Subject: Pallet transfer machine for our loading cells

Hello,

We build fenced cells that load ovens and washing plants, and need a floor-mounted lifting unit that travels along a track and carries pallets on a pair of forks. We expect to buy 40 a year. It must lift 1,000 kg with the load's centre 600 mm from the fork's upright.

It takes EUR pallets, 1,200 x 800 mm, from either side. The forks' upper faces must come down to 450 mm above the floor and rise to 1,700 mm. The tips must reach 1,200 mm past the front of the track, and draw back behind it with the pallet on. We need 50 transfers an hour, low to high. Our attachments hang on an ISO 2328 class 2A carriage, so yours must match.

The machine gets a strip 3,100 mm long and 1,200 mm wide, forks reaching out aside, and 3,800 mm of height. The concrete floor takes M16 anchors; nothing may hang from the roof. Complete, it may weigh 1,600 kg, and it goes in through a hatch that passes pieces up to 3,300 mm long. The hall is dry but dusty. Supply is 400 V three-phase, and 4.5 kW is our limit.

When power fails, the load must stay up. If the forks land on something, or an axis overruns, the machine must stop by itself. Nobody is inside the fence while it runs.

Price matters, but so do stoppages: think of a sound mid-priced machine. We understand that you have a general machine and fabrication shop, with sheet work, welding, machining, gear cutting, heat treatment and painting, and that foundries, forges, moulders and the usual component dealers supply you.

Regards

# The design

**What the pallet does to the machine**

1. **Load cases.** The payload weighs 9.81 kN and hangs 860 mm ahead of the mast's middle: 9.81 x 0.86 = 8.4 kN m. Carriage and forks bring this to about 9.5 kN m. At the front buffers the load stands 705 mm past the front sleeper's edge, so it tips the track with 9.81 x 0.705 = 6.9 kN m. The track therefore has nine holes for M16 anchors and doesn't rely on its own weight.

2. **Move the whole mast.** Telescopic forks could do the reaching instead, but they would put the load at least 1.2 m further out: 9.81 x 2.06 = 20 kN m on the mast. A travelling mast with rigid forks keeps the lever at 0.86 m. A top rail would steady it, but the roof is barred, so the trolley must take all the tilt.

**Keeping a top-heavy trolley on its track**

3. **Captive rollers.** The rollers are 750 mm apart. The payload alone lifts the rear pair with 9.81 x 0.77 / 0.75 = 10 kN, so plain wheels on a rail would leave it. Four 88.4 mm combined bearings run inside channels instead; a small side roller in each guides sideways. With the machine's weight, a front roller carries about 15 kN.

4. **Milled floor tracks.** The rear rollers change flanges as the load comes and goes. In a 90 mm channel their 1.6 mm play would rock the mast head by 1.6 x 3,035 / 750 = 6.5 mm. Milled to 88.7 mm, it is 1.2 mm. On the mast the load always presses the same way, so those channels stay as rolled.

5. **Three sleepers.** At a pitch of 1,200 mm, 15 kN at mid-span gives 4.5 kN m, or 36 MPa in the channel alone. At the front buffers the front rollers stand over the front sleeper.

6. **Rack travel.** A 0.55 kW motor, 25:1 gearbox and 100 mm pinion give 3.75 x 25 x 0.95 / 0.05 = 1.78 kN. Rolling takes about 400 N; the rest is there to accelerate some 2,030 kg. Speed is 0.29 m/s.

**Lifting without sway or a loose chain**

7. **One closed column.** A 220 x 220 x 10 tube leans about 3 mm at the head under 9.5 kN m, before the guides help. A 150 x 150 x 8 tube would lean 12 mm. At the idler's window the stress is about 27 MPa.

8. **Duplex chain.** Payload, carriage and forks weigh about 1,297 kg, or 12.7 kN. A 16B-2 chain breaks at 106 kN, 8.3 times that; the simplex chain of that pitch reaches only 4.7 times. The chain returns round an idler in the column's front face and up inside the column, so no loose end hangs.

9. **Hoist.** A 2.2 kW motor, wound for delta so that its full torque lasts to 87 Hz, gives 14.6 N m. Through 82:1 and a 138 mm sprocket that is 14.6 x 82 x 0.94 / 0.069 = 16 kN at 0.2 m/s. The overhung 60 mm shaft sees 12.7 kN x 66 mm = 0.84 kN m, or 40 MPa in bending. The load asks about 10 N m of the brake, which holds 32.

10. **A carriage that only rests on its chain.** Two screwed bars sit on the shoulders of a chain anchor. If the forks land, the anchor runs on down alone and a switch opens the safety relay. Carriage rollers stand 925 mm apart and carry about 4 kN each.

11. **Forks.** Two bars form the class 2A carriage, with notches for forks 280, 400 and 520 mm apart. The 400 setting enters a EUR pallet's short side, where 520 would strike the outer blocks.

**Power to two moving bodies**

12. **Energy chains.** Six cables and an earth lead run through a floor chain beside the track. Four continue up the mast and part at unlike plugs, so the mast comes off. A second chain hangs beside the mast and feeds the carriage's sensors.

13. **Ends of travel.** Inductive switches slow and stop each axis. Two-channel overtravel switches trip 70 mm before the travel buffers and 20 mm before the lift buffers.

**Making forty a year**

- Forty units don't repay castings or dies. Frames are S355 tube, channel, bar and laser-cut plate, welded; roller seats are milled.
- Guides and head bar are faced after welding, so that the hoist's shelf sits flat.
- Pinion and sprockets are C45 with induction-hardened teeth. The rack stays soft, and so straight.
- The chain anchor is milled from tempered 42CrMo4.
- The brackets for chains and plugs are bent sheet, the cable tray is galvanised, and the switch and carriage ducts are aluminium tube.
- Bought: gearmotors with brakes and encoders, forks, bearings, rollers, chains, buffers, switches, connectors and fasteners.

**Putting it together and keeping it running**

1. Weld, paint and level the track; fit rack, tray, terminal box and switches.
2. Run the trolley in from the rear and screw on the rear plates.
3. Bolt the mast to the trolley, align it, then ream and dowel.
4. Lower the travel drive through the deck; fit the idler.
5. Lower the carriage into the guides from above, which takes about 4.3 m of height; under a lower roof, slide it into the lying mast before step 3. Fit shelf and hoist.
6. Thread the chain, join it to the anchor above the carriage, lower the anchor and screw on the top bars.
7. Fit forks, energy chains and cables; test with overload.

To tension the chain, the empty carriage is raised 750 mm and locked by a bolt. Two jack screws then move the idler through its 31 mm of slot, enough to remove two 25.4 mm pitches from a worn chain.

**Check against the brief**

- 1,000 kg at 600 mm: hoist force met, 16 kN against 12.7; the whole machine to be tested with overload.
- Fork faces 450 to 1,700 mm: met, 401 to 1,906 between the stop switches.
- Reach 1,200 mm: met, 1,360. Withdrawn: met, tips 200 mm behind the front plate.
- EUR pallets from both sides: met, with the forks at 400 mm; from the long side their tips stand 600 mm out beyond the pallet, and the buyer must confirm that room. ISO 2328 class 2A: met for height and lips, but missed for the notch in the upper bar's middle, which the model doesn't have; an attachment that centres in one needs it cut. Before release, it must be added to every upper bar, as wide as the other six; its depth has still to be settled against the attachments' centring pins.
- 50 transfers an hour: about 40 s each at full speed, of 3,600 / 50 = 72; creeping before the stops is to be tested.
- Strip and height: met, about 2,760 x 1,021 x 3,446 mm, with the floor chain's loop, hoist motor and pallet sensor; a pallet taken by its long side fills the whole 1,200 mm of width, so the buyer must be asked for side room for one off centre.
- No roof support: met. M16 anchors: the holes fit, but the pull on them isn't shown; it must be calculated for the buyer's concrete before release. Longest piece: met, the mast at 2,880 of 3,300 mm.
- Mass 1,600 kg: estimated at 1,400, to be weighed; the control cabinet isn't in the model, and its mass must be added.
- 4.5 kW: both axes need 12.7 x 0.2 + 1.78 x 0.29 = 3.1 kW of mechanical power; input to be tested. 400 V three-phase: met, it feeds both inverters.
- Load held without power: met, brake three times the load.
- Stop on landing: switch provided, to be tested. Overrun: relay and brake should need 57 and 15 mm of the 70 and 20; to be tested.
- Dust: rollers are sealed; the open rack and chain need regular cleaning and grease.
- 40 a year: no castings or dies needed, but the shop's hours have still to be added up. Price: not costed, which must precede release. Stoppages: not shown; the lives of rollers, chain and rack are to be worked out.

Risks that I don't accept:

- The model has no fall catch for a broken chain; the fence is the protection, and it ends at an open gate: after a power cut someone may walk in under a raised pallet. This need is missed. Before release, the carriage must get a catch that holds it on the mast when the chain breaks. Its grip, its trigger and the room for both have still to be worked out. To brake the falling 1,297 kg at 1 g, it must grip with 2 x 12.7 = 25 kN. The slack-chain switch can't be relied on as its trigger, since anchor and carriage would fall together. A drop test with full load must then prove the catch.
- At the lower buffers a pallet taken by its short side clears the floor chain by only 6 mm. Taken by its long side it hangs 22 mm lower and would press on the chain there; at the lower stop switch it still clears it by about 20 mm. Before release, the foot plate must get pads under the carriage's lower buffers, as thick as 16 mm plus the buffers' give or more, and the lower final limit and switches must move up the mast by as much; the stop at 401 mm leaves 49 mm for that.

Trade-offs that I accept:
- The soft rack sees an estimated 400 MPa on its flanks at the drive's peak.
- A loaded front roller presses the S355 track with 0.418 √(15,000 x 210,000 / (24 x 44.2)) = 720 MPa. Wear is to be tested.

design.py (build123d, millimetres) builds the pieces and their assembly, and ends with product, the parts list, where each made piece names the folder of its shop programs. Its other words: bodies: what moves as one, the first standing still; joins: how the copies of a body hold; joints: a tree, each at 0 in the pose drawn; stops: copies that meet at the end of a range; loops: pins that close a linkage; couples: gears, screws, belts and cables; cables: drawn only; order: each copy with the way it comes from, and how far; show: about six seconds of the product at work; stands: false if it is held, hung or bolted down; mounted: what a wall, door or bench holds; carries: the load of its use; yearly: how many are made in a year; spec: the ratings, loads, sizes and flows of such a product; drives: what moves each axis; tools: tool points with their payload; unit: two parts of one bought reducer or screw; tolerances: datums, sizes and fits that matter, by piece. Part 1 of 4:

FILE: design.py
"""Linear travelling fork lifting unit: a mast on a trolley runs along a floor track, and a fork carriage climbs the mast.

x lies across the track, the forks point to -y, and the carriage's front plate is at y = 0.
"""
import math
from functools import cache
from typing import NamedTuple

from build123d import *


X, Y, Z = Vector(1, 0, 0), Vector(0, 1, 0), Vector(0, 0, 1)
SIDES = (1, -1)  # right, left
UP = (Align.CENTER, Align.CENTER, Align.MIN)
DOWN = (Align.CENTER, Align.CENTER, Align.MAX)
CORNER = (Align.MIN, Align.MIN)
LEAD_IN, EDGE = 0.5, 1  # chamfers of seats, and of turned edges
EDGE_BREAK, CORNER_R = 0.4, 2  # on cut edges and corners that a hand meets, where the piece is too large to tumble

# ---------------------------------------------------------------- Ratings
TRAVEL_BACK, TRAVEL_OUT = 200, 1540  # to the buffers
LIFT_DOWN, LIFT_UP = 45, 1530
TRAVEL_FINAL, LIFT_FINAL = 70, 20  # the final limits trip so far before the buffers: from full speed, relay and brake need 57 and 15
PAYLOAD, LOAD_CENTRE = 1000, 600  # kg, and mm from the fork's shank

# ---------------------------------------------------------------- Guides, rollers and buffers of both axes
GUIDE_W, GUIDE_H, GUIDE_T = 130, 55, 20
MAST_WAY, TRACK_WAY = GUIDE_W - 2 * GUIDE_T, 88.7  # between the flanges; the track's are milled, since the rear rollers change sides with the load
GUIDE_SCREW = 30  # from the channel's back to the tapped holes in its flanges
GUIDE_FLANGES = (GUIDE_W - GUIDE_T) / 2
SIGHT_HOLE_D, SIGHT_HOLE_Y = 16, 20  # through the track guides' flanges at the front end: the buffer shows in the upper one, and the lower one drains
ROLLER_D, ROLLER_W, ROLLER_BORE, ROLLER_FOOT = 88.4, 30, 59, 10.5  # combined bearing 4.458
ROLLER_REACH = 44.9  # from the weld shoulder over the side roller, whose eccentric sets it from 44 to 45.5
TROLLEY_PLAY, CARRIAGE_PLAY = 0.1, 0.5  # of each side roller, on the track's milled web and on the mast's rolled one
TRACK_LEAN, MAST_LEAN = ((way - ROLLER_D) / 2 for way in (TRACK_WAY, MAST_WAY))  # each roller lies on the flange that the load presses it to
SIDE_ROLLER_D, SIDE_ROLLER_W = 24, 14
STUB_D, STUB_L, STUB_BEVEL = 45, 13, 3  # welded in from behind; the roller comes off it from the front
TRAVEL_BUFFER, LIFT_BUFFER = (30, 30), (40, 50)  # diameter, length
BUFFER_PLATE, BUFFER_M, BUFFER_STUD = 2.5, 8, 20
BLOCK_W, BLOCK_T, BLOCK_L, BUFFER_OUT = 50, 25, 40, 23  # welded seat of a buffer, inside the channel

# ---------------------------------------------------------------- Track
SLEEPER_W, SLEEPER_T, SLEEPER_LEFT, SLEEPER_RIGHT = 120, 20, -310, 402
SLEEPER_FIRST, SLEEPER_PITCH = -1470, 1200
SLEEPER_Y = [SLEEPER_FIRST + k * SLEEPER_PITCH for k in range(3)]
FLOOR_BOLT_D, FLOOR_BOLT_X = 18, (-280, -90, 90)  # for M16 floor anchors, each open to a socket from above
LEVEL_SPOTS = [(FLOOR_BOLT_X[0], 38), (FLOOR_BOLT_X[2], 38)]
TRACK_FRONT, TRACK_L, TRACK_X = -1570, 2700, 150  # TRACK_X: the tips of the flanges
TRACK_REAR = TRACK_FRONT + TRACK_L
TRACK_Z = SLEEPER_T + GUIDE_W / 2
RAIL_W, RAIL_H, RAIL_T, RAIL_R = 50, 120, 6, 12
RAIL_X = TRACK_X + GUIDE_H + RAIL_W / 2
RAIL_TOP = SLEEPER_T + RAIL_H
END_PLATE_W, END_PLATE_T = GUIDE_H + RAIL_W, 15
BEAM_W, BEAM_T, BEAM_R, BEAM_X, BEAM_FRONT, BEAM_L, BEAM_CAP_T = 40, 4, 8, 50, -1450, 2440, 5
PAD_W, PAD_L, PAD_T, PAD_PITCH, PAD_HOLES = 60, 80, 20, 640, 15
RACK_W, RACK_L, RACK_FRONT, RACK_X = 50, 2000, -1210, 20  # RACK_X: the tips of the teeth
RACK_Z = RAIL_TOP + PAD_T
PAD_Y = [RACK_FRONT + PAD_L / 2 + k * PAD_PITCH for k in range(4)]
RACK_DOWEL_D, DOWEL_L, DOWEL_TIGHT = 10, 40, 0.02
TRAY_W, TRAY_H, TRAY_T, TRAY_X, TRAY_FRONT, TRAY_REAR = 110, 65, 3, 343, -1550, 1010
TRAY_FLOOR = SLEEPER_T + TRAY_T
TRAY_SCREW_Y = 45  # from a sleeper's middle
DUCT_W, DUCT_H, DUCT_T, DUCT_FRONT, DUCT_L, DUCT_Z = 30, 50, 2, -1235, 2145, 120
DUCT_X = RAIL_X + (RAIL_W + DUCT_W) / 2
DUCT_SCREW_Y, DUCT_SCREW_Z, DUCT_ENTRY_Y = (-1000, -150, 700), 115, (-880, 410)
KEY_HOLE_D = 12  # cable entries, and ways in for the hex key
BOX_W, BOX_L, BOX_H, BOX_T, BOX_R, BOX_LID, BOX_Y = 100, 250, 100, 4, 6, 10, 925  # terminal box at the tray's rear end
BOX_BOSS, BOX_BOSS_H, BOX_SCREWS = 12, 15, (84, 232)  # for the lid
TERMINALS_W, TERMINALS_L, TERMINALS_H, TERMINALS_Y, TERMINAL_PITCH = 60, 104, 75, 895, 5.2
TOP_HAT_W, TOP_HAT_H, TOP_HAT_T, TOP_HAT_L, TOP_HAT_SCREWS, TOP_HAT_BOSS = 35, 7.5, 1, 140, 124, 6  # EN 60715 rail
ENTRY_T, FRONT_ENTRY_Z, FRONT_ENTRY_ROWS, SIDE_ENTRY_Y, SIDE_ENTRY_Z = 5, 65, 22, 996, 104  # cable entry plates
SIDE_ENTRY_HOLES = [(-8, 7), (-24, -7), (-24, 7), (8, 7), (8, -7), (24, -7), (24, 7)]  # four travel switches, two overtravel switches, earth
SOCKET_X, SOCKET_Z = (TRAY_X - 23, TRAY_X + 23), 80  # power, signals
SOCKET_FLANGE, SOCKET_HOLES, SOCKET_CUT, SOCKET_BODY = (43, 80, 4), (32, 70), (35, 48), (38, 58, 29)  # size 6B bulkhead housing
SENSOR_CABLE, GROMMET_D, GROMMET_LIP = 6, 17, 2
EARTH_CABLE, EARTH_RING, EARTH_T, EARTH_BARREL, EARTH_L = 5, 11, 1, 6.5, 22  # 6 mm2 with ring terminals
TRACK_EARTH_Y, DECK_EARTH = SIDE_ENTRY_Y + SIDE_ENTRY_HOLES[-1][0], (100, 625)  # spots that are left bare of paint
CLIP_X, CLIP_ARM, CLIP_W, CLIP_T, CLIP_Y = -236, 11, 10, 1.5, (-1130, -413, 100, 620, 900)
SIDE_CLIP_Y, SIDE_CLIP_Z, MAST_CLIP_Y, MAST_CLIP_Z = (340, 800), 110, 245, (2600, 2200, 1800)

# ---------------------------------------------------------------- Switches and flags
SWITCH_W, SWITCH_L, SWITCH_LID, SWITCH_EAR = 40, 118, 34, 12
SWITCH_HOLES = [(46, 15), (106, -15)]  # EN 50041 pattern, 30 x 60
SWITCH_GAP = 80  # between the heads of a pair: one slows the axis, the other stops it
SWITCH_RAIL_W, SWITCH_RAIL_T, SWITCH_RAIL_L, SWITCH_RAIL_SUNK = 45, 28, 440, 8
SWITCH_SLOT, SWITCH_RECESS, SWITCH_RAIL_SCREWS = 48, 13, 24
TRAVEL_SWITCH_Y, OVERTRAVEL_Y = (-1145, 660), -1390
LIFT_SWITCH_Y, LIFT_SWITCH_Z = 222, (1210, 2860)
SWITCH_BLOCK_SCREWS = (22, 78)
GLAND_M, GLAND_PITCH, GLAND_THREAD, GLAND_AF, GLAND_L, GLAND_BORE = 20, 1.5, 9, 24, 25, 13.5
FLAG_W, FLAG_REACH, FLAG_LEG, FLAG_T, FLAG_TOP, FLAG_SCREWS, FLAG_SCREW_Z = 80, 110, 50, 5, 218, 36, 185
FINAL_FLAG_Y = OVERTRAVEL_Y + SWITCH_W / 2 + TRAVEL_OUT - TRAVEL_FINAL + FLAG_W / 2
FLAG_SPOTS = [(1, 285), (1, 570), (-1, FINAL_FLAG_Y)]  # side, y
REAR_OVERTRAVEL_Y = FINAL_FLAG_Y + FLAG_W / 2 + TRAVEL_BACK - TRAVEL_FINAL - SWITCH_W / 2
LIFT_FLAG_W, LIFT_FLAG_H, LIFT_FLAG_T, LIFT_FLAG_Y, LIFT_FLAG_Z, LIFT_FLAG_EDGE = 95, 265, 3, 150, 1160, 17
LIFT_FINAL_Z = (LIFT_FLAG_Z - LIFT_DOWN + LIFT_FINAL, LIFT_FLAG_Z + LIFT_FLAG_H + LIFT_UP - LIFT_FINAL)  # their heads, on the left of the mast
BARREL_M, BARREL_L, BARREL_NUT, BARREL_GAP, BARREL_X = 12, 40, (17, 4), 1, 46  # slack-chain switch, range 4, over the anchor's shoulder
HUB_W, HUB_H, HUB_T, HUB_X, HUB_Z, HUB_PLUG_D, HUB_PLUG_L = 55, 190, 25, -48, 1535, 15, 30  # sensor box
HUB_PORTS = [(x, z) for x in (12, -12) for z in (-60, -20, 20, 60)]
HUB_SCREWS = [(0, -85), (0, 85)]
PLUG_D, PLUG_L, PLUG_NECK, PLUG_FLATS, PLUG_COLLAR = 26, 55, 23, 27, 10  # M23 circular connectors
COUPLING_M, COUPLING_GLAND, COUPLING_PITCH, COUPLING_X, COUPLING_OUT, COUPLING_Z = 25, (22, 30), 34, 19, 45, 800  # where the mast is unplugged
COUPLING_BRACKET_W, COUPLING_BRACKET_REACH, COUPLING_BRACKET_LEG, COUPLING_SCREWS = 140, 70, 50, (68, 35)
CLAMP_BLOCK_L, CLAMP_BLOCK_W, CLAMP_BLOCK_SCREWS = 68, 20, 56
DECK_CLAMP_H, DECK_CLAMP_X, DECK_CLAMP_Y, MAST_CLAMP_H, MAST_CLAMP_X, MAST_CLAMP_Z = 22, 104, 435, 37, 59, 3005

# ---------------------------------------------------------------- Trolley
TROLLEY_FRONT, TROLLEY_L, TROLLEY_CHEEK_T, TROLLEY_CHEEK_H = TRACK_FRONT + TRAVEL_OUT, TRACK_L - TRAVEL_OUT - TRAVEL_BACK, 30, 180
TROLLEY_X = TRACK_X + GUIDE_H - GUIDE_T - ROLLER_REACH - TROLLEY_PLAY
TROLLEY_REAR = TROLLEY_FRONT + TROLLEY_L
TROLLEY_OVERHANG = 105  # from each end to its rollers
DECK_Z, DECK_T = 215, 25
DECK_TOP = DECK_Z + DECK_T
MODULE, PINION_TEETH, PRESSURE_ANGLE, BACKLASH = 4, 25, 20, 0.4  # the pinion may come 0.55 nearer; the rack is set within 0.3 of the track's web
PINION_R = MODULE * PINION_TEETH / 2
PINION_X, PINION_Y = RACK_X + MODULE - PINION_R, 480
PINION_W, PINION_L, PINION_HUB = 45, 77, 55
FLANGE_D, FLANGE_T, FLANGE_PCD, SPIGOT_D, SPIGOT_L = 200, 12, 165, 130, 3.5  # IEC 60072 flange FF165
TRAVEL_CASE_D, TRAVEL_CASE_H, CASE_WALL = 138, 180, 10
ARM_W, ARM_REACH, ARM_LEG, ARM_Y, BRACKET_T = 130, 253, 100, 425, 5
ARM_SCREWS = [(y, z) for y in (ARM_Y - 40, ARM_Y + 40) for z in (176, 200)]

# ---------------------------------------------------------------- Mast
FOOT_L, FOOT_T, FOOT_FRONT, FOOT_EAR_W, FOOT_EAR_L = 360, 25, -10, 350, 150  # the ears carry the guides
FOOT_BOLT_X, FOOT_BOLT_Y, FOOT_DOWEL_D = (-96, -24, 24, 96), (22, 312), 12
MAST_Z, MAST_L, MAST_FRONT = DECK_TOP + FOOT_T, 2855, 55
MAST_TOP = MAST_Z + MAST_L
COLUMN_W, COLUMN_T, COLUMN_R = 220, 10, 20
MAST_BACK = MAST_FRONT + COLUMN_W
MAST_GUIDE_Y = MAST_FRONT + GUIDE_W / 2
GUSSET_L, GUSSET_H, GUSSET_T, GUSSET_LAND, GUSSET_X = 65, 180, 12, 12, 62
HEAD_BAR_W, HEAD_BAR_X, HEAD_BAR_Y = 40, 70, (100, 160)
HEAD_FACING = 1  # taken off the guides and the head bar after welding; the column ends so far under them, and doesn't bear the shelf
HEAD_BAR_H = HEAD_BAR_W - HEAD_FACING
LOCK_LUG_L, LOCK_LUG_W, LOCK_LUG_H, LOCK_Z = 50, 35, 50, 1165  # for service, a bolt through the left cheek locks the raised carriage to it
LOCK_Y, LOCK_LIFT, LOCK_HOLE_D, LOCK_PARKED_X = MAST_FRONT - LOCK_LUG_W / 2, 750, 22, -60
MAST_DUCT_W, MAST_DUCT_H, MAST_DUCT_T, MAST_DUCT_X = 60, 40, 3, 55
LOWER_DUCT_Z, LOWER_DUCT_L, UPPER_DUCT_Z, UPPER_DUCT_L = 1000, 450, 1700, 1270
SHELF_W, SHELF_L, SHELF_T, SHELF_X, SHELF_FRONT = 310, 305, 25, 55, -60
GUIDE_CAP_T = 15  # the left buffer meets it
MAST_BRACKET_W, MAST_BRACKET_REACH, MAST_BRACKET_LEG, MAST_BRACKET_Z = 120, 235, 185, 1555
MAST_BRACKET_SLOT = (140, 150)  # middle, length; in it the energy chain is set plumb
MAST_BRACKET_SCREWS = [(y, MAST_BRACKET_Z + z) for y in (214, 240) for z in (-40, 40)]

# ---------------------------------------------------------------- Lift chain, ISO 606 16B-2, and its sprockets
CHAIN_PITCH, CHAIN_LINKS, CHAIN_Y = 25.4, 238, 28  # pitches all round; CHAIN_Y: the front run
ANCHOR_PITCHES = 3  # of these, the anchor takes the place of so many
CHAIN_ROLLER, CHAIN_INSIDE, CHAIN_INNER_W, CHAIN_ROWS = 15.88, 17.02, 25.45, 31.88
CHAIN_PIN_D, CHAIN_W, CHAIN_H, CHAIN_WAIST, CHAIN_PLATE = 8.28, 68, 21, 17, 3.1
SPROCKET_TEETH, SPROCKET_D, SPROCKET_W, TOOTH_W = 17, 149, 48, 16
SEAT_R, SEAT_ANGLE, FLANK_R = 8.1, 130, 40  # ISO 606 tooth gap
SPROCKET_WAIST, TOOTH_LEAD, TOOTH_LEAD_H, SPROCKET_HUB = 108, 2, 8, 100
SPROCKET_R = CHAIN_PITCH / 2 / math.sin(math.pi / SPROCKET_TEETH)
CHAIN_RUN = (CHAIN_LINKS - SPROCKET_TEETH) / 2  # pitches between the sprockets
HOIST_AXIS_H = 150
HOIST_X, HOIST_Y, HOIST_Z = 66, CHAIN_Y + SPROCKET_R, MAST_TOP + SHELF_T + HOIST_AXIS_H  # the output shaft's shoulder
IDLER_Z = HOIST_Z - CHAIN_RUN * CHAIN_PITCH
BEARING_BORE, BEARING_D, BEARING_W, BEARING_RACE = 25, 52, 15, 33.6  # 6205
BEARING_SEAT, AXLE_SEAT = BEARING_D - 0.01, BEARING_BORE + 0.01  # K7 and k5
IDLER_SHOULDER, AXLE_L, AXLE_COLLAR, SPACER_PLAY = 46, 76, 32, 0.2
SPACER_L, SPACER_BORE = (AXLE_L - SPROCKET_W) / 2 - SPACER_PLAY, BEARING_BORE + 0.5
ANGLE_FACE, ANGLE_LEG, ANGLE_T, ANGLE_L = 60, 90, 15, 150  # idler bracket
ANGLE_SLOT_X, ANGLE_SLOT_Z, ANGLE_SLOT = 76, 45, 41
WINDOW_W, WINDOW_H, WINDOW_R = 110, 200, 10
LUG_W, LUG_T, LUG_L, LUG_GAP, JACK_OUT = 30, 20, 25, 27, 10
JACK_L = 70  # it pushes the idler to the end of its slots; the chain is then shortened by two pitches
GUARD_W, GUARD_H, GUARD_T, GUARD_FRONT, GUARD_TOP, GUARD_LEG = 110, 218, 3, -45, 3390, 350
GUARD_SIDE_T, GUARD_FOOT_W, GUARD_FOOT_L, GUARD_FOOT_Z = 5, 120, 110, MAST_TOP + GUIDE_CAP_T
GUARD_STEM = GUARD_TOP - GUARD_H - GUARD_FOOT_Z  # from the foot up to the hood
GUARD_LAP_L, GUARD_LAP_H = 200, 32  # bent down from the band's top, inside the side
GUARD_JIG_PITCH, GUARD_JIG_DOWN = 160, 20  # two holes through lap and side hold each on the mill, and line both up for welding
GUARD_SCREWS, GUARD_SLOT = [(x, 3070) for x in (-30, 30)], 4
GUARD_FOOT_SCREWS = [(-125, MAST_GUIDE_Y + s * 25) for s in SIDES]

# ---------------------------------------------------------------- Gearmotors, as bought
HOIST_CASE_X, HOIST_CASE_L, HOIST_CASE_W, HOIST_CASE_TOP, HOIST_CASE_R = 34, 216, 234, 135, 50  # from the shaft's shoulder
HOIST_FOOT_W, HOIST_FOOT_L, HOIST_FOOT_T = 290, 300, 28
HOIST_BOLT_X, HOIST_BOLT_W = (80, 345), 215
HOIST_FOOT_RELIEF, HOIST_COVER, HOIST_PLUG_Z = (175, 60, 5), (100, 124, 4), -107  # place, length, height; inspection cover; oil level
# Two dowels are pressed flush into the feet's reamed holes. The one by the sprocket slips into a hole of the shelf; the other clocks the gearbox in a slot that points at that hole.
HOIST_DOWEL_D, HOIST_DOWEL_X, HOIST_DOWEL_W = 10, (130, 300), 268
HOIST_DOWEL_SEAT = HOIST_DOWEL_D - 0.01  # a light press, with the foot lying on a bolster
SHELF_PILOT_D, SHELF_SLOT_W = HOIST_DOWEL_D + 0.03, HOIST_DOWEL_D + 0.05  # slip fits on m6 dowels
SHELF_SLOT, SHELF_SLOT_DEPTH = 3, 14  # between the centres of its ends, for the 0.4 by which the dowels' distance may be off
HOIST_FLANGE_D, HOIST_FLANGE_T, HOIST_MOTOR_RISE = 230, 15, 30
HOIST_RATIO, TRAVEL_RATIO = 82, 25


class Shaft(NamedTuple):
    """A gearbox's output shaft, with its DIN 6885 key, its end washer, and the last wheel inside the case."""
    d: float
    length: float
    screw: int
    key: tuple  # width, height, length
    seat: float  # depth of the keyway in the shaft
    washer: tuple  # diameter, thickness
    inside: float
    wheel: tuple  # diameter, width

    @property
    def keyway_top(self):
        return self.d / 2 - self.seat + self.key[1] + 0.3


class Entry(NamedTuple):
    """A cable entry plate, which seals and grips each cable."""
    size: tuple
    window: tuple  # in the box's wall
    screws: list
    holes: list  # diameter, x, y


class Motor(NamedTuple):
    """A brake motor with an encoder; lengths run from its flange."""
    d: float
    flange: float
    frame: float
    cowl: float
    rotor: float
    shaft: float
    reach: float  # into the gearbox
    brake: tuple  # diameter, length
    box: tuple  # terminal box: how far out it stands, width, length
    glands: tuple  # their places along the axis
    side: int  # the side of the box that they are on


HOIST_SHAFT = Shaft(60, 88, 20, (18, 11, 70), 7, (75, 8), 150, (190, 50))
TRAVEL_SHAFT = Shaft(30, 75, 10, (8, 7, 50), 4, (40, 5), 130, (105, 25))
HOIST_MOTOR = Motor(160, 185, 135, 130, 90, 25, 114.9, (130, 50), (150, 110, 106), (50, 82, 114), -1)
TRAVEL_MOTOR = Motor(138, 140, 140, 120, 70, 15, 49.9, (88, 38), (130, 80, 90), (60, 100), -1)
FINS, FIN_T, FIN_H, LAND_W, SHIELD_T, COWL_T, ENCODER_D, ENCODER_L, FAN_L = 40, 3, 12, 40, 10, 1.5, 58, 30, 22

# ---------------------------------------------------------------- Carriage and forks
CARRIAGE_X = COLUMN_W / 2 + GUIDE_T + ROLLER_REACH + CARRIAGE_PLAY  # the cheeks' inner faces
CARRIAGE_Z, CARRIAGE_H, CARRIAGE_D, CARRIAGE_CHEEK_T, CARRIAGE_PLATE_T, CARRIAGE_R = 365, 1125, 185, 15, 12, 10
CARRIAGE_TOP = CARRIAGE_Z + CARRIAGE_H
CARRIAGE_SIDE = CARRIAGE_X + CARRIAGE_CHEEK_T
CARRIAGE_OVERHANG = 100  # from each end to its rollers
TAB_H = MAST_TOP - LIFT_UP - LIFT_BUFFER[1] - CARRIAGE_TOP
TOP_BAR_W, TOP_BAR_X, TOP_BAR_L, TOP_BAR_NOSE, TOP_BAR_SCREW_X = 40, 36, 139, 25, (68, 150)  # square bar, one each side of the chain
TOP_BAR_Y = CARRIAGE_PLATE_T + TOP_BAR_W / 2
ANCHOR_W, ANCHOR_T, ANCHOR_H, ANCHOR_SLIT, ANCHOR_PIN_Z = 57, 25, 100, 6.6, CARRIAGE_TOP + 12  # its tongues are as wide as the chain's inner links
ANCHOR_L, ANCHOR_SHOULDER, ANCHOR_ROOT_R, ANCHOR_SLIT_L, ANCHOR_BORE = 108, 22, 5.5, 27, 8.4
ANCHOR_Z = CARRIAGE_TOP - TOP_BAR_NOSE  # where the top bars rest on its shoulders
ANCHOR_PINS = [ANCHOR_PIN_Z - ANCHOR_Z - k * CHAIN_PITCH for k in (0, ANCHOR_PITCHES)]
ANCHOR_TOP, ANCHOR_BOTTOM = ((sum(ANCHOR_PINS) + s * ANCHOR_H) / 2 for s in SIDES)
BAR_SEAT_X = ANCHOR_L / 2 + 1  # the anchor passes between the top bars' seats
EYE_X, EYE_M, EYE_L, EYE_COLLAR, EYE_OUTER, EYE_INNER, EYE_H = 100, 20, 30, 40, 72, 40, 71  # DIN 580
CARRIER_L, CARRIER_D, CARRIER_BAR_H = 640, 50, 130
CARRIER_H, LIP_W, LIP_H, LIP_ANGLE, FORK_DROP = 407, 16, 13, 20, 76  # ISO 2328 class 2A
CARRIER_Z = 442
CARRIER_TOP = CARRIER_Z + CARRIER_H
FORK_W, FORK_T, FORK_L, FORK_H, FORK_X = 100, 45, 1400, 555, 260
NOTCH_W, NOTCH_PITCH, FORK_STOP_X, FORK_STOP_Y = 16, 60, 308, -14
NOTCH_X = [FORK_X - k * NOTCH_PITCH for k in range(3)]
FORK_TIP, FORK_TAPER, FORK_NOSE_R, HEEL_R, THROAT_R = 12, 950, 48, 50, 20
FORK_Z = CARRIER_Z - FORK_DROP
HOOK_W, HOOK_D, HOOK_NOSE_H, UPPER_HOOK_H, LOWER_HOOK_H = 70, 45, 12, 60, 40
HOOK_PLAY = 1.5  # ISO 2328: a fork hangs by its weight and slides on the carrier; lifted so far, its lower hook meets the lower bar
HOOK_THROAT = LIP_W + 1  # ISO 2328: wider than the lip, so that it doesn't wedge
LATCH_D, LATCH_OUT, LATCH_LEVER = 15, 10, (44, 20, 18)  # the fork's sprung pin, from the shank, and the lever that lifts it
HOOK_NOSE = HOOK_D - HOOK_THROAT - HOOK_NOSE_H * math.tan(math.radians(LIP_ANGLE))
CONDUIT_W, CONDUIT_T, CONDUIT_Y = 35, 2, -31
POST_W, POST_D, POST_T, POST_L, POST_Y, POST_Z = 50, 25, 4, 400, CONDUIT_Y, 172
POST_X = -(CARRIER_L + POST_W) / 2
TIE_W, TIE_T, TIE_HEAD, TIE_Z = 4.8, 1.2, 6, (425, 215)  # they hold the sensor's lead to the post
POST_LEAD_X = POST_X - (POST_W + SENSOR_CABLE) / 2
SENSOR_W, SENSOR_H, SENSOR_D, SENSOR_X, SENSOR_Z, SENSOR_SCREWS = 110, 90, 45, -370, 300, 60
SENSOR_WINDOW, SENSOR_PLUG = (34, 60, -32), (16, 30, 40)  # width, height, place; diameter, length, place
SIDE_DUCT_W, SIDE_DUCT_L, SIDE_DUCT_Y, SIDE_DUCT_Z, SIDE_DUCT_SCREW_Z = 30, 835, 32, 650, (750, 1300)
CARRIAGE_BRACKET_W, CARRIAGE_BRACKET_REACH, CARRIAGE_BRACKET_LEG = 125, 147, 50
CARRIAGE_BRACKET_SLOT = (92, 80)
CARRIAGE_BRACKET_SCREWS = [(80, -40), (80, 40)]  # y, and height from its middle

# ---------------------------------------------------------------- Energy chains
LINK_PITCH, LINK_W, LINK_H, LINK_WALL, LINK_PIN, LINK_BAR_W, LINK_BAR_T = 46, 93, 35, 8, 10, 20, 5
LINK_SWING = 28  # degrees, until the side plates meet
FLOOR_END_SCREW, HANGING_END_SCREW = 35, 80  # from a mounting end's pivot to its screws; no link lies against a bracket
END_BEYOND, END_FLOOR, END_SCREWS = 25, 4, 40  # the mounting end runs on past its screws
CLAMP_T, CLAMP_BEYOND = 10, 19  # strain relief in each mounting end
LANES = {  # across the floor chain: diameter, place
    "hoist motor": (13, -30.5), "hoist brake": (8, -18.5), "hoist encoder": (8, -9), "sensor trunk": (10, 1.5),
    "travel motor": (12, 14), "travel encoder": (8, 25.5), "earth": (EARTH_CABLE, 33.5)}
MAST_LANES = {"hoist motor": 19, "hoist brake": 7, "hoist encoder": -4, "sensor trunk": -16}  # across the mast's ducts
LEAD_LANES, IN_MAST_DUCT, BESIDE_THEM = (22, 14), MAST_BACK + 25, MAST_BACK + 9  # the upper lift switches' leads lie nearer the column
ON_DECK, DECK_LANE, HANGING_LANE = DECK_TOP + 12, 89, 8
HANGING_X, HANGING_Y, HANGING_Z = 272, 70, MAST_BRACKET_Z - HANGING_END_SCREW  # HANGING_Y: the leg on the carriage
FRONT_ENTRY = Entry((88, 72), (80, 44), [(a * 25, b * 29) for a in SIDES for b in SIDES],
                    [(d, lane, (k % 2 - 0.5) * FRONT_ENTRY_ROWS) for k, (d, lane) in enumerate(LANES.values())])
SIDE_ENTRY = Entry((96, 34), (66, 26), [(s * 41, 0) for s in SIDES],
                   [(d, -y, z) for d, (y, z) in zip([SENSOR_CABLE] * 6 + [EARTH_CABLE], SIDE_ENTRY_HOLES)])

# ---------------------------------------------------------------- Fasteners
PITCH = {4: 0.7, 5: 0.8, 6: 1, 8: 1.25, 10: 1.5, 12: 1.75, 16: 2, 20: 2.5}
CLEARANCE = {4: 4.5, 5: 5.5, 6: 6.6, 8: 9, 10: 11, 12: 13.5, 16: 17.5, 20: 22}  # ISO 273 medium
FINE_PITCH = {12: 1, 25: 1.5}
CORE = {4: 3.3, 5: 4.2, 6: 5, 8: 6.8, 10: 8.5, 12: 10.2, 16: 14, 20: 17.5}
COUNTERBORE = {6: 11, 12: 20}
CAP, HEX, SUNK, BUTTON = "ISO4762", "ISO4017", "ISO10642", "ISO7380"
HEADS = {  # across, high, key
    CAP: {4: (7, 4, 3), 5: (8.5, 5, 4), 6: (10, 6, 5), 8: (13, 8, 6), 10: (16, 10, 8), 12: (18, 12, 10)},
    HEX: {8: (13, 5.3, 0), 10: (16, 6.4, 0), 16: (24, 10, 0), 20: (30, 12.5, 0)},
    SUNK: {10: (22.4, 6.2, 6)},
    BUTTON: {6: (10.5, 3.3, 4)},
}
NUTS = {6: (10, 5.2), 8: (13, 6.8)}  # ISO 4032
LOCK_NUTS = {16: (24, 14.8, 22.6, 19.6)}  # ISO 7040: the hexagon, and the collar that holds the nylon ring
WASHERS = {6: (6.4, 12, 1.6), 10: (10.5, 20, 2), 16: (17, 30, 3), 20: (21, 37, 3)}  # ISO 7089
SPRING_WASHER_D, SPRING_WASHER_B, SPRING_WASHER_T = 11.8, 2.5, 1.6  # DIN 127 B for M6, pressed flat
FLIP = Rot(180, 0, 0)


class Holes(NamedTuple):
    """Holes of one kind: clear, pointed (blind), sunk, tapped, fine (tapped), blind (tapped), reamed, pocket or seat. At each mouth, z points out of the metal."""
    at: list
    d: float
    depth: float
    kind: str = "clear"
    head: float = 0

    @property
    def drilled(self):
        """Diameter and depth of the drill in a hole that ends in its point."""
        return (CORE[self.d], self.depth + 3 * PITCH[self.d]) if self.kind == "blind" else (self.d, self.depth)

    def from_behind(self):
        return self._replace(at=[mouth * Pos(0, 0, -self.depth) * FLIP for mouth in self.at])


class Screws(NamedTuple):
    """Screws of one size. `at` lies where each crosses the joint, with z toward its head, which bears `grip` further out."""
    name: str
    standard: str
    m: int
    length: float
    grip: float
    at: list

    def only(self, *which):
        return self._replace(at=[self.at[k] for k in which])

    def out(self, distance):
        return [place * Pos(0, 0, distance) for place in self.at]

    def clear(self, thickness=None):
        depth = thickness or self.grip
        if self.standard == SUNK:
            return Holes(self.out(depth), CLEARANCE[self.m], depth, "sunk", HEADS[SUNK][self.m][0])
        return Holes(self.out(depth), CLEARANCE[self.m], depth)

    def counterbore(self, thickness):
        return Holes(self.out(thickness), COUNTERBORE[self.m], thickness - self.grip, "pocket")

    def tapped(self, thickness):
        return Holes(self.at, self.m, thickness, "tapped")

    def blind(self):
        return Holes(self.at, self.m, math.ceil(self.length - self.grip + 1.5 * PITCH[self.m]), "blind")

    def placed(self):
        return [seat * make_screw(self.standard, self.m, self.length) for seat in self.out(self.grip)]


def frame(origin, x_dir, z_dir):
    return Plane(origin, x_dir=x_dir, z_dir=z_dir).location


def facing(way, points):
    """Places whose z points that way."""
    return [frame(point, Y if abs(way.X) else X, way) for point in points]


def own(place, *groups):
    """The holes of the product as the piece that stands at `place` has them."""
    return [holes._replace(at=[place.inverse() * mouth for mouth in holes.at]) for holes in groups]


def xyz(vector):
    return [round(value, 4) + 0.0 for value in vector]


def z_of(place):
    return Plane(place).z_dir


class EnergyChain(NamedTuple):
    """A link's x runs along the chain from its fixed end, and its y points to the inside of the bend."""
    name: str
    start: Location
    links: int
    straight: int  # links before the bend
    bent: int  # links in the bend
    screw: float  # from a mounting end's pivot to its screws

    @property
    def end_length(self):
        return self.screw + END_BEYOND

    def angles(self, moved=0):
        first = self.straight + moved / 2 / LINK_PITCH
        turned = [180 / self.bent * min(max(k - first, 0), self.bent) for k in range(self.links + 1)]
        return [after - before for before, after in zip(turned, turned[1:])]

    def places(self):
        """Each link's first pivot, and last the moving end's."""
        pivot, places = self.start, []
        for angle in self.angles():
            places.append(pivot * Rot(0, 0, angle))
            pivot = places[-1] * Pos(LINK_PITCH, 0, 0)
        return places + [pivot]

    def end_screws(self, way):
        """On the outside of a mounting end that reaches that way from its pivot."""
        return [frame((way * self.screw, -LINK_H / 2, s * END_SCREWS / 2), X, -Y) for s in SIDES]


def bend_span(links):
    return LINK_PITCH / math.tan(math.pi / 2 / links)


def chain_pin(k):
    """Where pin k of the lift chain lies, counted from the top of the front run."""
    top = (HOIST_Z - ANCHOR_PIN_Z) / CHAIN_PITCH % 1
    half, step = divmod((top + k) % CHAIN_LINKS, CHAIN_LINKS / 2)
    wrapped = max(step - CHAIN_RUN, 0)
    spot = Z * (CHAIN_RUN / 2 - step + wrapped) * CHAIN_PITCH - (Y * SPROCKET_R).rotate(Axis.X, wrapped * 360 / SPROCKET_TEETH)
    return Vector(0, HOIST_Y, (HOIST_Z + IDLER_Z) / 2) + spot.rotate(Axis.X, 180 * half)


# ================================================================ Where the pieces stand
SLEEPER_WAYS = (-1, 1, 1)  # the front one lies turned over
SLEEPER_AT = [frame((0, y, SLEEPER_T / 2), X, Z * way) for y, way in zip(SLEEPER_Y, SLEEPER_WAYS)]
TRACK_GUIDE_AT = [frame((s * (TRACK_X + GUIDE_H), TRACK_FRONT, TRACK_Z), -s * Z, Y) for s in SIDES]
RAIL_AT = [frame((s * RAIL_X, TRACK_FRONT, RAIL_TOP - RAIL_H / 2), -X, Y) for s in SIDES]
FRONT_PLATE_AT, REAR_PLATE_AT = ([frame((s * (TRACK_X + END_PLATE_W / 2), y, TRACK_Z), s * X, way) for s in SIDES] for y, way in ((TRACK_FRONT, -Y), (TRACK_REAR, Y)))
BEAM_AT = frame((BEAM_X, BEAM_FRONT, RAIL_TOP - RAIL_H / 2), -X, Y)
PAD_AT = [Pos(BEAM_X, y, RAIL_TOP) for y in PAD_Y]
RACK_AT = Pos(RACK_X, RACK_FRONT, RACK_Z)
TRAY_AT = Pos(TRAY_X, TRAY_FRONT, SLEEPER_T)
DUCT_AT = frame((DUCT_X, DUCT_FRONT, DUCT_Z), -X, Y)
GROMMET_AT = facing(Z, [(DUCT_X, y, DUCT_Z + DUCT_H / 2) for y in DUCT_ENTRY_Y])
EARTH_AT = [Pos(RAIL_X, TRACK_EARTH_Y, RAIL_TOP), Pos(*DECK_EARTH, DECK_TOP)]
BOX_AT = Pos(TRAY_X, BOX_Y, TRAY_FLOOR)
TERMINALS_AT = Pos(TRAY_X, TERMINALS_Y, TRAY_FLOOR + BOX_T + TOP_HAT_BOSS)
FRONT_ENTRY_AT, SIDE_ENTRY_AT = frame((TRAY_X, BOX_Y - BOX_L / 2, FRONT_ENTRY_Z), X, -Y), frame((TRAY_X - BOX_W / 2, SIDE_ENTRY_Y, SIDE_ENTRY_Z), -Y, -X)
ENTRIES = ((FRONT_ENTRY_AT, FRONT_ENTRY), (SIDE_ENTRY_AT, SIDE_ENTRY))
SOCKET_AT = [frame((x, BOX_Y + BOX_L / 2, SOCKET_Z), -X, Y) for x in SOCKET_X]
CLIP_AT = [Pos(CLIP_X, y, RAIL_TOP) for y in CLIP_Y] + [frame((-RAIL_X - RAIL_W / 2, y, SIDE_CLIP_Z), -Z, -X) for y in SIDE_CLIP_Y]
MAST_CLIP_AT = [frame((-COLUMN_W / 2, MAST_CLIP_Y, z), -Y, -X) for z in MAST_CLIP_Z]
TRAVEL_RAIL_AT = [frame((RAIL_X, y, RAIL_TOP), Y, Z) for y in TRAVEL_SWITCH_Y]
LIFT_RAIL_AT = [frame((COLUMN_W / 2, LIFT_SWITCH_Y, z), Z, X) for z in LIFT_SWITCH_Z]
SWITCH_BLOCK_AT = [frame((-RAIL_X, y, RAIL_TOP), Y, Z) for y in (OVERTRAVEL_Y, REAR_OVERTRAVEL_Y)]
LIFT_BLOCK_AT = [frame((-COLUMN_W / 2, LIFT_SWITCH_Y, z - way * SWITCH_W / 2), way * Z, -X) for z, way in zip(LIFT_FINAL_Z, SIDES)]
TRAVEL_SWITCH_AT, LIFT_SWITCH_AT = ([rail * Rot(0, 0, turn) * Pos(SWITCH_GAP / 2, 0, SWITCH_RAIL_T) for rail in rails for turn in (180, 0)] for rails in (TRAVEL_RAIL_AT, LIFT_RAIL_AT))
OVERTRAVEL_AT, LIFT_FINAL_AT = ([block * Pos(0, 0, SWITCH_RAIL_T) for block in blocks] for blocks in (SWITCH_BLOCK_AT, LIFT_BLOCK_AT))
SWITCH_GLAND = frame((SWITCH_L, 0, SWITCH_LID / 2), Y, X)
TRACK_GLAND_AT, LIFT_GLAND_AT = ([switch * SWITCH_GLAND for switch in switches] for switches in (TRAVEL_SWITCH_AT + OVERTRAVEL_AT, LIFT_SWITCH_AT + LIFT_FINAL_AT))

DECK_AT = Pos(0, TROLLEY_FRONT, DECK_Z)
TROLLEY_CHEEK_AT = [frame((s * (TROLLEY_X - TROLLEY_CHEEK_T / 2) - TROLLEY_CHEEK_T / 2, TROLLEY_FRONT, DECK_Z - TROLLEY_CHEEK_H), Y, X) for s in SIDES]
TROLLEY_ENDS = ((TROLLEY_FRONT, -1), (TROLLEY_REAR, 1))  # the load presses the front rollers down and lifts the rear ones
TROLLEY_ROLLER_AT = [frame((s * TROLLEY_X, y - way * TROLLEY_OVERHANG, TRACK_Z + way * TRACK_LEAN), Y, s * X) for s in SIDES for y, way in TROLLEY_ENDS]
TROLLEY_BLOCK_AT = [frame((s * TROLLEY_X, y - way * TRAVEL_BUFFER[1], TRACK_Z), way * Y, s * X) for s in SIDES for y, way in TROLLEY_ENDS]
TRAVEL_AT = Pos(PINION_X, PINION_Y, DECK_TOP)
PINION_AT = TRAVEL_AT * FLIP  # shaft, key, pinion and washer all run out along z from the shoulder
TRAVEL_MOTOR_AT = TRAVEL_AT * Location((0, 0, TRAVEL_CASE_H), (0, 0, 90))  # its terminal box faces away from the mast
FLAG_AT = [frame((s * TROLLEY_X, y, FLAG_TOP), s * X, -Z) for s, y in FLAG_SPOTS]

FOOT_AT = Pos(0, FOOT_FRONT, DECK_TOP)
COLUMN_AT = Pos(0, MAST_FRONT + COLUMN_W / 2, MAST_Z)
MAST_GUIDE_AT = [frame((s * COLUMN_W / 2, MAST_GUIDE_Y, MAST_Z), -s * Y, Z) for s in SIDES]
GUSSET_AT = [frame((s * GUSSET_X - GUSSET_T / 2, MAST_BACK, MAST_Z), Y, X) for s in SIDES]
HEAD_BAR_AT = frame((HEAD_BAR_X, MAST_FRONT + COLUMN_T, MAST_TOP - HEAD_BAR_H / 2), -X, Y)
LOCK_LUG_AT = frame((-COLUMN_W / 2 - GUIDE_H, LOCK_Y, LOCK_Z), Y, -X)
LOWER_DUCT_AT, UPPER_DUCT_AT = (Pos(MAST_DUCT_X, MAST_BACK + MAST_DUCT_H / 2, z) for z in (LOWER_DUCT_Z, UPPER_DUCT_Z))
LUG_Z = IDLER_Z + ANGLE_L / 2 + LUG_GAP
LUG_AT = [frame((s * ANGLE_SLOT_X, MAST_FRONT, LUG_Z + LUG_T / 2), X, -Y) for s in SIDES]
ANGLE_AT = [frame((s * AXLE_L / 2, MAST_FRONT - ANGLE_T, IDLER_Z), s * X, s * Z) for s in SIDES]
SHELF_AT = Pos(SHELF_X, SHELF_FRONT, MAST_TOP)
GUIDE_CAP_AT = Pos(-(COLUMN_W + GUIDE_H) / 2, MAST_GUIDE_Y, MAST_TOP)
GUARD_AT = Pos(0, GUARD_FRONT, GUARD_TOP)
GUARD_SIDE_AT = frame((GUARD_SIDE_T - GUARD_W / 2, MAST_GUIDE_Y, GUARD_FOOT_Z), Z, -X)
GUARD_L = MAST_BACK + GUARD_T - GUARD_FRONT
HOIST_AT = Pos(HOIST_X, HOIST_Y, HOIST_Z)
HOIST_MOTOR_AT = HOIST_AT * frame((HOIST_CASE_X + HOIST_CASE_L + HOIST_FLANGE_T, 0, HOIST_MOTOR_RISE), Y, X)
SPROCKET_AT = frame(HOIST_AT.position, chain_pin(-4) - Vector(0, HOIST_Y, HOIST_Z), -X)  # a tooth gap lies under a roller
IDLER_AT = frame((0, HOIST_Y, IDLER_Z), chain_pin(CHAIN_LINKS // 2 - 4) - Vector(0, HOIST_Y, IDLER_Z), X)
BEARING_AT = [IDLER_AT * turn * Pos(0, 0, SPROCKET_W / 2 - BEARING_W) for turn in (Pos(), FLIP)]
COUPLING_BRACKET_AT = frame((COUPLING_X, MAST_BACK, COUPLING_Z), Y, -Z)
COUPLING_AT = facing(-Z, [(COUPLING_X + (1.5 - k) * COUPLING_PITCH, MAST_BACK + COUPLING_OUT, COUPLING_Z - BRACKET_T) for k in range(len(MAST_LANES))])
DECK_CLAMP_AT, MAST_CLAMP_AT = Pos(DECK_CLAMP_X, DECK_CLAMP_Y, DECK_TOP), frame((MAST_CLAMP_X, MAST_BACK, MAST_CLAMP_Z), X, Y)
HUB_AT = frame((HUB_X, MAST_BACK, HUB_Z), -X, Y)

CARRIAGE_CHEEK_AT = [frame((s * (CARRIAGE_X + CARRIAGE_CHEEK_T / 2) - CARRIAGE_CHEEK_T / 2, 0, CARRIAGE_Z), Y, X) for s in SIDES]
CARRIAGE_PLATE_AT = frame((0, CARRIAGE_PLATE_T, CARRIAGE_Z), X, -Y)
TOP_BAR_AT = [frame((s * TOP_BAR_X, TOP_BAR_Y, CARRIAGE_TOP), s * X, Z) for s in SIDES]
BAR_SEAT_AT = [frame((s * BAR_SEAT_X, TOP_BAR_Y, CARRIAGE_TOP - TOP_BAR_W), s * X, Z) for s in SIDES]
BARREL_AT = Pos(BARREL_X, TOP_BAR_Y, CARRIAGE_TOP)
CARRIAGE_ENDS = ((CARRIAGE_Z, -1), (CARRIAGE_TOP, 1))  # the load presses the lower rollers back and the upper ones forward
CARRIAGE_ROLLER_AT = [frame((s * CARRIAGE_X, MAST_GUIDE_Y - way * MAST_LEAN, z - way * CARRIAGE_OVERHANG), Z, -s * X) for s in SIDES for z, way in CARRIAGE_ENDS]
CARRIAGE_BLOCK_AT = [frame((s * CARRIAGE_X, MAST_GUIDE_Y, z), way * Z, -s * X) for s in SIDES for z, way in ((MAST_Z + LIFT_DOWN + LIFT_BUFFER[1], -1), (CARRIAGE_TOP + TAB_H, 1))]
BUFFER_SEAT = frame((0, 0, BUFFER_OUT), Y, X)
ANCHOR_AT = Pos(0, CHAIN_Y, ANCHOR_Z)
EYE_AT = [Pos(s * EYE_X, TOP_BAR_Y, CARRIAGE_TOP) for s in SIDES]
UPPER_BAR_AT = frame((0, -CARRIER_D, CARRIER_TOP), Y, X)
LOWER_BAR_AT = frame((0, -CARRIER_D, CARRIER_Z), Y, -X)
FORK_AT = [frame((s * FORK_X, -CARRIER_D, FORK_Z), -Y, -X) for s in SIDES]
UPPER_HOOK_AT = [frame((s * FORK_X, HOOK_D - CARRIER_D, CARRIER_TOP - HOOK_NOSE_H), -Y, X) for s in SIDES]
LOWER_HOOK_AT = [frame((s * FORK_X, HOOK_D - CARRIER_D, CARRIER_Z + HOOK_NOSE_H - HOOK_PLAY), -Y, -X) for s in SIDES]
LATCH_AT = [Pos(s * FORK_X, LATCH_OUT - CARRIER_D, CARRIER_TOP + UPPER_HOOK_H - HOOK_NOSE_H) for s in SIDES]
CONDUIT_Z = CARRIER_Z + CARRIER_BAR_H + CONDUIT_W / 2
CONDUIT_AT = frame((CARRIER_L / 2, CONDUIT_Y, CONDUIT_Z), Y, -X)
POST_AT = Pos(POST_X, POST_Y, POST_Z)
SENSOR_AT = frame((SENSOR_X, POST_Y + POST_D / 2, SENSOR_Z), X, Z)
SIDE_DUCT_AT = Pos(CARRIAGE_SIDE + SIDE_DUCT_W / 2, SIDE_DUCT_Y, SIDE_DUCT_Z)
LIFT_FLAG_AT = [frame((x, LIFT_FLAG_Y, LIFT_FLAG_Z), Y, X) for x in (CARRIAGE_SIDE, -CARRIAGE_SIDE - LIFT_FLAG_T)]

FLOOR_CHAIN = EnergyChain("floor link", frame((TRAY_X, SLEEPER_Y[1] + TRAY_SCREW_Y - FLOOR_END_SCREW, TRAY_FLOOR + LINK_H / 2), -Y, -X), 39, 10, 7, FLOOR_END_SCREW)
HANGING_CHAIN = EnergyChain("hanging link", frame((HANGING_X, HANGING_Y + bend_span(10), HANGING_Z), -Z, -X), 44, 19, 10, HANGING_END_SCREW)
FLOOR_CLAMP_AT, HANGING_CLAMP_AT = ([chain.start * Pos(-chain.screw - CLAMP_BEYOND, 0), chain.places()[-1] * Pos(chain.screw + CLAMP_BEYOND, 0)] for chain in (FLOOR_CHAIN, HANGING_CHAIN))
ARM_AT = frame((TROLLEY_X, ARM_Y, TRAY_FLOOR + LINK_H + bend_span(FLOOR_CHAIN.bent) + BRACKET_T), X, -Z)
MAST_BRACKET_AT = frame((COLUMN_W / 2, HANGING_CHAIN.start.position.Y + LINK_H / 2 + BRACKET_T, MAST_BRACKET_Z), X, -Y)
CARRIAGE_BRACKET_AT = frame((CARRIAGE_SIDE, HANGING_Y - LINK_H / 2 - BRACKET_T, HANGING_CHAIN.places()[-1].position.Z + HANGING_END_SCREW), X, Y)


def gland_places(motor):
    out, width, _ = motor.box
    return [frame((out - 30, motor.side * width / 2, z), X, motor.side * Y) for z in motor.glands]


HOIST_GLANDS, TRAVEL_SOCKETS = ([at * gland for gland in gland_places(motor)] for at, motor in ((HOIST_MOTOR_AT, HOIST_MOTOR), (TRAVEL_MOTOR_AT, TRAVEL_MOTOR)))

# ================================================================ Screws and dowels
LEVELLING = Screws("Levelling screw", CAP, 10, 25, 25 - SLEEPER_T, facing(Z, [(x, y + way * dy, SLEEPER_T) for y, way in zip(SLEEPER_Y, SLEEPER_WAYS) for x, dy in LEVEL_SPOTS]))

REAR_SCREWS = Screws("Rear plate screw", CAP, 10, 35, END_PLATE_T, [guide * Pos(x, y, TRACK_L) for guide in TRACK_GUIDE_AT for x, y in ((-GUIDE_FLANGES, GUIDE_SCREW), (0, GUIDE_T / 2), (GUIDE_FLANGES, GUIDE_SCREW))])
RACK_SCREWS = Screws("Rack screw", CAP, 12, 55, RACK_W - 13, [pad * Pos(0, -PAD_HOLES, PAD_T) for pad in PAD_AT])
RACK_DOWEL_AT = [pad * Pos(0, PAD_HOLES, PAD_T) for pad in PAD_AT]
TRAY_SPOTS = [facing(Z, [(TRAY_X + s * END_SCREWS / 2, y + way * TRAY_SCREW_Y, SLEEPER_T) for s in SIDES]) for y, way in zip(SLEEPER_Y, SLEEPER_WAYS)]
TRAY_SCREWS = Screws("Tray screw, thread lock", BUTTON, 6, 12, TRAY_T, TRAY_SPOTS[0])
FLOOR_END_SCREWS = Screws("Floor chain screw", BUTTON, 6, 16, TRAY_T + END_FLOOR, TRAY_SPOTS[1])
BOX_FIXING = Screws("Terminal box screw", BUTTON, 6, 16, TRAY_T + BOX_T, TRAY_SPOTS[2])
LID_SCREWS = Screws("Lid screw", CAP, 4, 20, BOX_LID, [BOX_AT * Pos(a * BOX_SCREWS[0] / 2, b * BOX_SCREWS[1] / 2, BOX_H) for a in SIDES for b in SIDES])
TOP_HAT_FIXING = Screws("Terminal rail screw", CAP, 4, 8, TOP_HAT_T, [TERMINALS_AT * Pos(0, s * TOP_HAT_SCREWS / 2) for s in SIDES])
ENTRY_SCREWS = Screws("Entry plate screw", CAP, 4, 10, ENTRY_T, [at * Pos(*spot) for at, entry in ENTRIES for spot in entry.screws])
SOCKET_SCREWS = Screws("Connector screw", CAP, 4, 8, SOCKET_FLANGE[2], [socket * Pos(a * SOCKET_HOLES[0] / 2, b * SOCKET_HOLES[1] / 2) for socket in SOCKET_AT for a in SIDES for b in SIDES])
DUCT_SCREWS = Screws("Track duct screw, thread lock", CAP, 6, 10, DUCT_T, facing(X, [(RAIL_X + RAIL_W / 2, y, DUCT_SCREW_Z) for y in DUCT_SCREW_Y]))
CLIP_SCREWS, MAST_CLIP_SCREWS = (Screws(name, CAP, 4, 10, 2 * CLIP_T, [clip * Pos(CLIP_ARM, 0) for clip in clips]) for name, clips in (("Clip screw", CLIP_AT), ("Mast clip screw", MAST_CLIP_AT)))
TRAVEL_RAIL_SCREWS, LIFT_RAIL_SCREWS = (Screws(name, CAP, 6, 30, SWITCH_RAIL_T - SWITCH_RAIL_SUNK + WASHERS[6][2], [rail * Pos(s * SWITCH_RAIL_SCREWS / 2, 0) for rail in rails for s in SIDES])
                                        for name, rails in (("Travel rail screw", TRAVEL_RAIL_AT), ("Lift rail screw", LIFT_RAIL_AT)))
BLOCK_SCREWS, LIFT_BLOCK_SCREWS = (Screws(name, CAP, 6, 30, SWITCH_RAIL_T - SWITCH_RAIL_SUNK, [block * Pos(x, 0) for block in blocks for x in SWITCH_BLOCK_SCREWS])
                                   for name, blocks in (("Switch block screw", SWITCH_BLOCK_AT), ("Lift block screw", LIFT_BLOCK_AT)))
TRACK_SWITCH_SCREWS, LIFT_SWITCH_SCREWS = (Screws(name, CAP, 5, 20, SWITCH_EAR, [switch * Pos(*hole) for switch in switches for hole in SWITCH_HOLES])
                                           for name, switches in (("Track switch screw", TRAVEL_SWITCH_AT + OVERTRAVEL_AT), ("Lift switch screw", LIFT_SWITCH_AT + LIFT_FINAL_AT)))

TRACK_EARTHING, TROLLEY_EARTHING = (Screws(f"{body} earth screw", CAP, 6, 12, EARTH_T + SPRING_WASHER_T, [at]) for body, at in zip(("Track", "Trolley"), EARTH_AT))
FLANGE_SCREWS = Screws("Flange screw", CAP, 10, 30, FLANGE_T, [TRAVEL_AT * Rot(0, 0, 45 + 90 * k) * Pos(FLANGE_PCD / 2, 0) for k in range(4)])
PINION_SCREW = Screws("Pinion screw, thread lock", HEX, TRAVEL_SHAFT.screw, 25, TRAVEL_SHAFT.washer[1], [PINION_AT * Pos(0, 0, PINION_L)])
ARM_FIXING = Screws("Chain arm screw, thread lock", CAP, 8, 20, BRACKET_T, facing(X, [(TROLLEY_X, y, z) for y, z in ARM_SCREWS]))
FLAG_FIXING = Screws("Travel flag screw, thread lock", CAP, 6, 16, FLAG_T, [place for s, y in FLAG_SPOTS for place in facing(s * X, [(s * TROLLEY_X, y + k * FLAG_SCREWS / 2, FLAG_SCREW_Z) for k in SIDES])])

FOOT_BOLTS = Screws("Foot bolt", HEX, 20, 50, FOOT_T + WASHERS[20][2], facing(Z, [(x, y, DECK_TOP) for y in FOOT_BOLT_Y for x in FOOT_BOLT_X]))
FOOT_DOWEL_AT = facing(Z, [(s * GUSSET_X, FOOT_BOLT_Y[0], DECK_TOP) for s in SIDES])
ANGLE_SCREWS = Screws("Idler bracket screw", CAP, 10, 30, ANGLE_T + WASHERS[10][2], facing(-Y, [(s * ANGLE_SLOT_X, MAST_FRONT, IDLER_Z + k * ANGLE_SLOT_Z) for s in SIDES for k in SIDES]))
AXLE_SCREWS = Screws("Axle screw, thread lock", SUNK, 10, 30, ANGLE_T, [IDLER_AT * turn * Pos(0, 0, AXLE_L / 2) for turn in (Pos(), FLIP)])
JACK_SCREWS = Screws("Jack screw", HEX, 8, JACK_L, JACK_L - LUG_GAP - LUG_T, facing(Z, [(s * ANGLE_SLOT_X, MAST_FRONT - JACK_OUT, LUG_Z + LUG_T) for s in SIDES]))
GUIDE_TOPS = [[guide * Pos(s * GUIDE_FLANGES, GUIDE_SCREW, MAST_L) for s in SIDES] for guide in MAST_GUIDE_AT]
SHELF_SCREWS = Screws("Shelf screw, thread lock", SUNK, 10, 45, SHELF_T, GUIDE_TOPS[0] + facing(Z, [(HEAD_BAR_X, y, MAST_TOP) for y in HEAD_BAR_Y]))
CAP_SCREWS = Screws("Guide cap screw, thread lock", SUNK, 10, 30, GUIDE_CAP_T, GUIDE_TOPS[1])
HOIST_FEET = facing(Z, [(x, HOIST_Y + s * HOIST_BOLT_W / 2, MAST_TOP + SHELF_T) for x in HOIST_BOLT_X for s in SIDES])
HOIST_SCREW = Screws("Hoist screw, thread lock", HEX, 16, 55, HOIST_FOOT_T + WASHERS[16][2], HOIST_FEET[:1])  # over the column, where no nut fits
HOIST_BOLTS = Screws("Hoist bolt", HEX, 16, 90, HOIST_FOOT_T + WASHERS[16][2], HOIST_FEET[1:])
HOIST_WASHER_AT = HOIST_SCREW.out(HOIST_FOOT_T) + HOIST_BOLTS.out(HOIST_FOOT_T) + [at * FLIP for at in HOIST_BOLTS.out(-SHELF_T)]
HOIST_DOWEL_AT = facing(Z, [(x, HOIST_Y - s * HOIST_DOWEL_W / 2, MAST_TOP + SHELF_T) for x, s in zip(HOIST_DOWEL_X, SIDES)])
HOIST_DOWEL_LINE = HOIST_DOWEL_AT[1].position - HOIST_DOWEL_AT[0].position
LOCK_BOLT = Screws("Carriage locking bolt", HEX, 16, 60, 0, facing(Y, [(LOCK_PARKED_X, MAST_BACK, LOCK_Z)]))  # parked in the back of the column
COUPLING_FIXING = Screws("Coupling bracket screw, thread lock", CAP, 6, 16, BRACKET_T, facing(Y, [(COUPLING_X + s * COUPLING_SCREWS[0] / 2, MAST_BACK, COUPLING_Z - COUPLING_SCREWS[1]) for s in SIDES]))
DECK_CLAMP_SCREWS, MAST_CLAMP_SCREWS = (Screws(name, CAP, 5, high + 8, high, [at * Pos(s * CLAMP_BLOCK_SCREWS / 2, 0) for s in SIDES])
                                        for name, high, at in (("Deck clamp screw", DECK_CLAMP_H, DECK_CLAMP_AT), ("Mast clamp screw", MAST_CLAMP_H, MAST_CLAMP_AT)))
SPROCKET_L = HOIST_X + SPROCKET_W / 2
SPROCKET_SCREW = Screws("Sprocket screw, thread lock", HEX, HOIST_SHAFT.screw, 50, HOIST_SHAFT.washer[1], [SPROCKET_AT * Pos(0, 0, SPROCKET_L)])
GUARD_FIXING = Screws("Guard screw, thread lock", CAP, 6, 12, GUARD_T, facing(Y, [(x, MAST_BACK, z) for x, z in GUARD_SCREWS]))
GUARD_FOOT_FIXING = Screws("Guard foot screw, thread lock", CAP, 8, 16, GUARD_SIDE_T, facing(Z, [(x, y, GUARD_FOOT_Z) for x, y in GUARD_FOOT_SCREWS]))
HUB_FIXING = Screws("Sensor box screw", CAP, 4, 35, HUB_T, [HUB_AT * Pos(*spot) for spot in HUB_SCREWS])
MAST_BRACKET_FIXING = Screws("Mast bracket screw, thread lock", CAP, 8, 16, BRACKET_T, facing(X, [(COLUMN_W / 2, y, z) for y, z in MAST_BRACKET_SCREWS]))
CHAIN_END_BOLTS = Screws("Chain end bolt, thread lock", CAP, 6, 16, BRACKET_T, [FLOOR_CHAIN.places()[-1] * spot for spot in FLOOR_CHAIN.end_screws(1)])
HANGING_BOLTS = Screws("Hanging chain bolt, thread lock", CAP, 6, 20, BRACKET_T + WASHERS[6][2], [
    end * spot for end, way in ((HANGING_CHAIN.start, -1), (HANGING_CHAIN.places()[-1], 1)) for spot in HANGING_CHAIN.end_screws(way)])
END_NUT_AT = [at * FLIP for bolts in (CHAIN_END_BOLTS, HANGING_BOLTS) for at in bolts.out(-END_FLOOR)]

TOP_BAR_SCREWS = Screws("Top bar screw, thread lock", CAP, 12, 50, TOP_BAR_W - 13, facing(Z, [(s * x, TOP_BAR_Y, CARRIAGE_TOP - TOP_BAR_W) for s in SIDES for x in TOP_BAR_SCREW_X]))
FORK_STOPS = Screws("Fork stop screw, thread lock", CAP, 10, 20, 0,  # its head stands in the upper hook's way, and keeps the fork on the carrier
                    facing(Z, [(s * FORK_STOP_X, FORK_STOP_Y, CARRIER_TOP - LIP_H) for s in SIDES]))
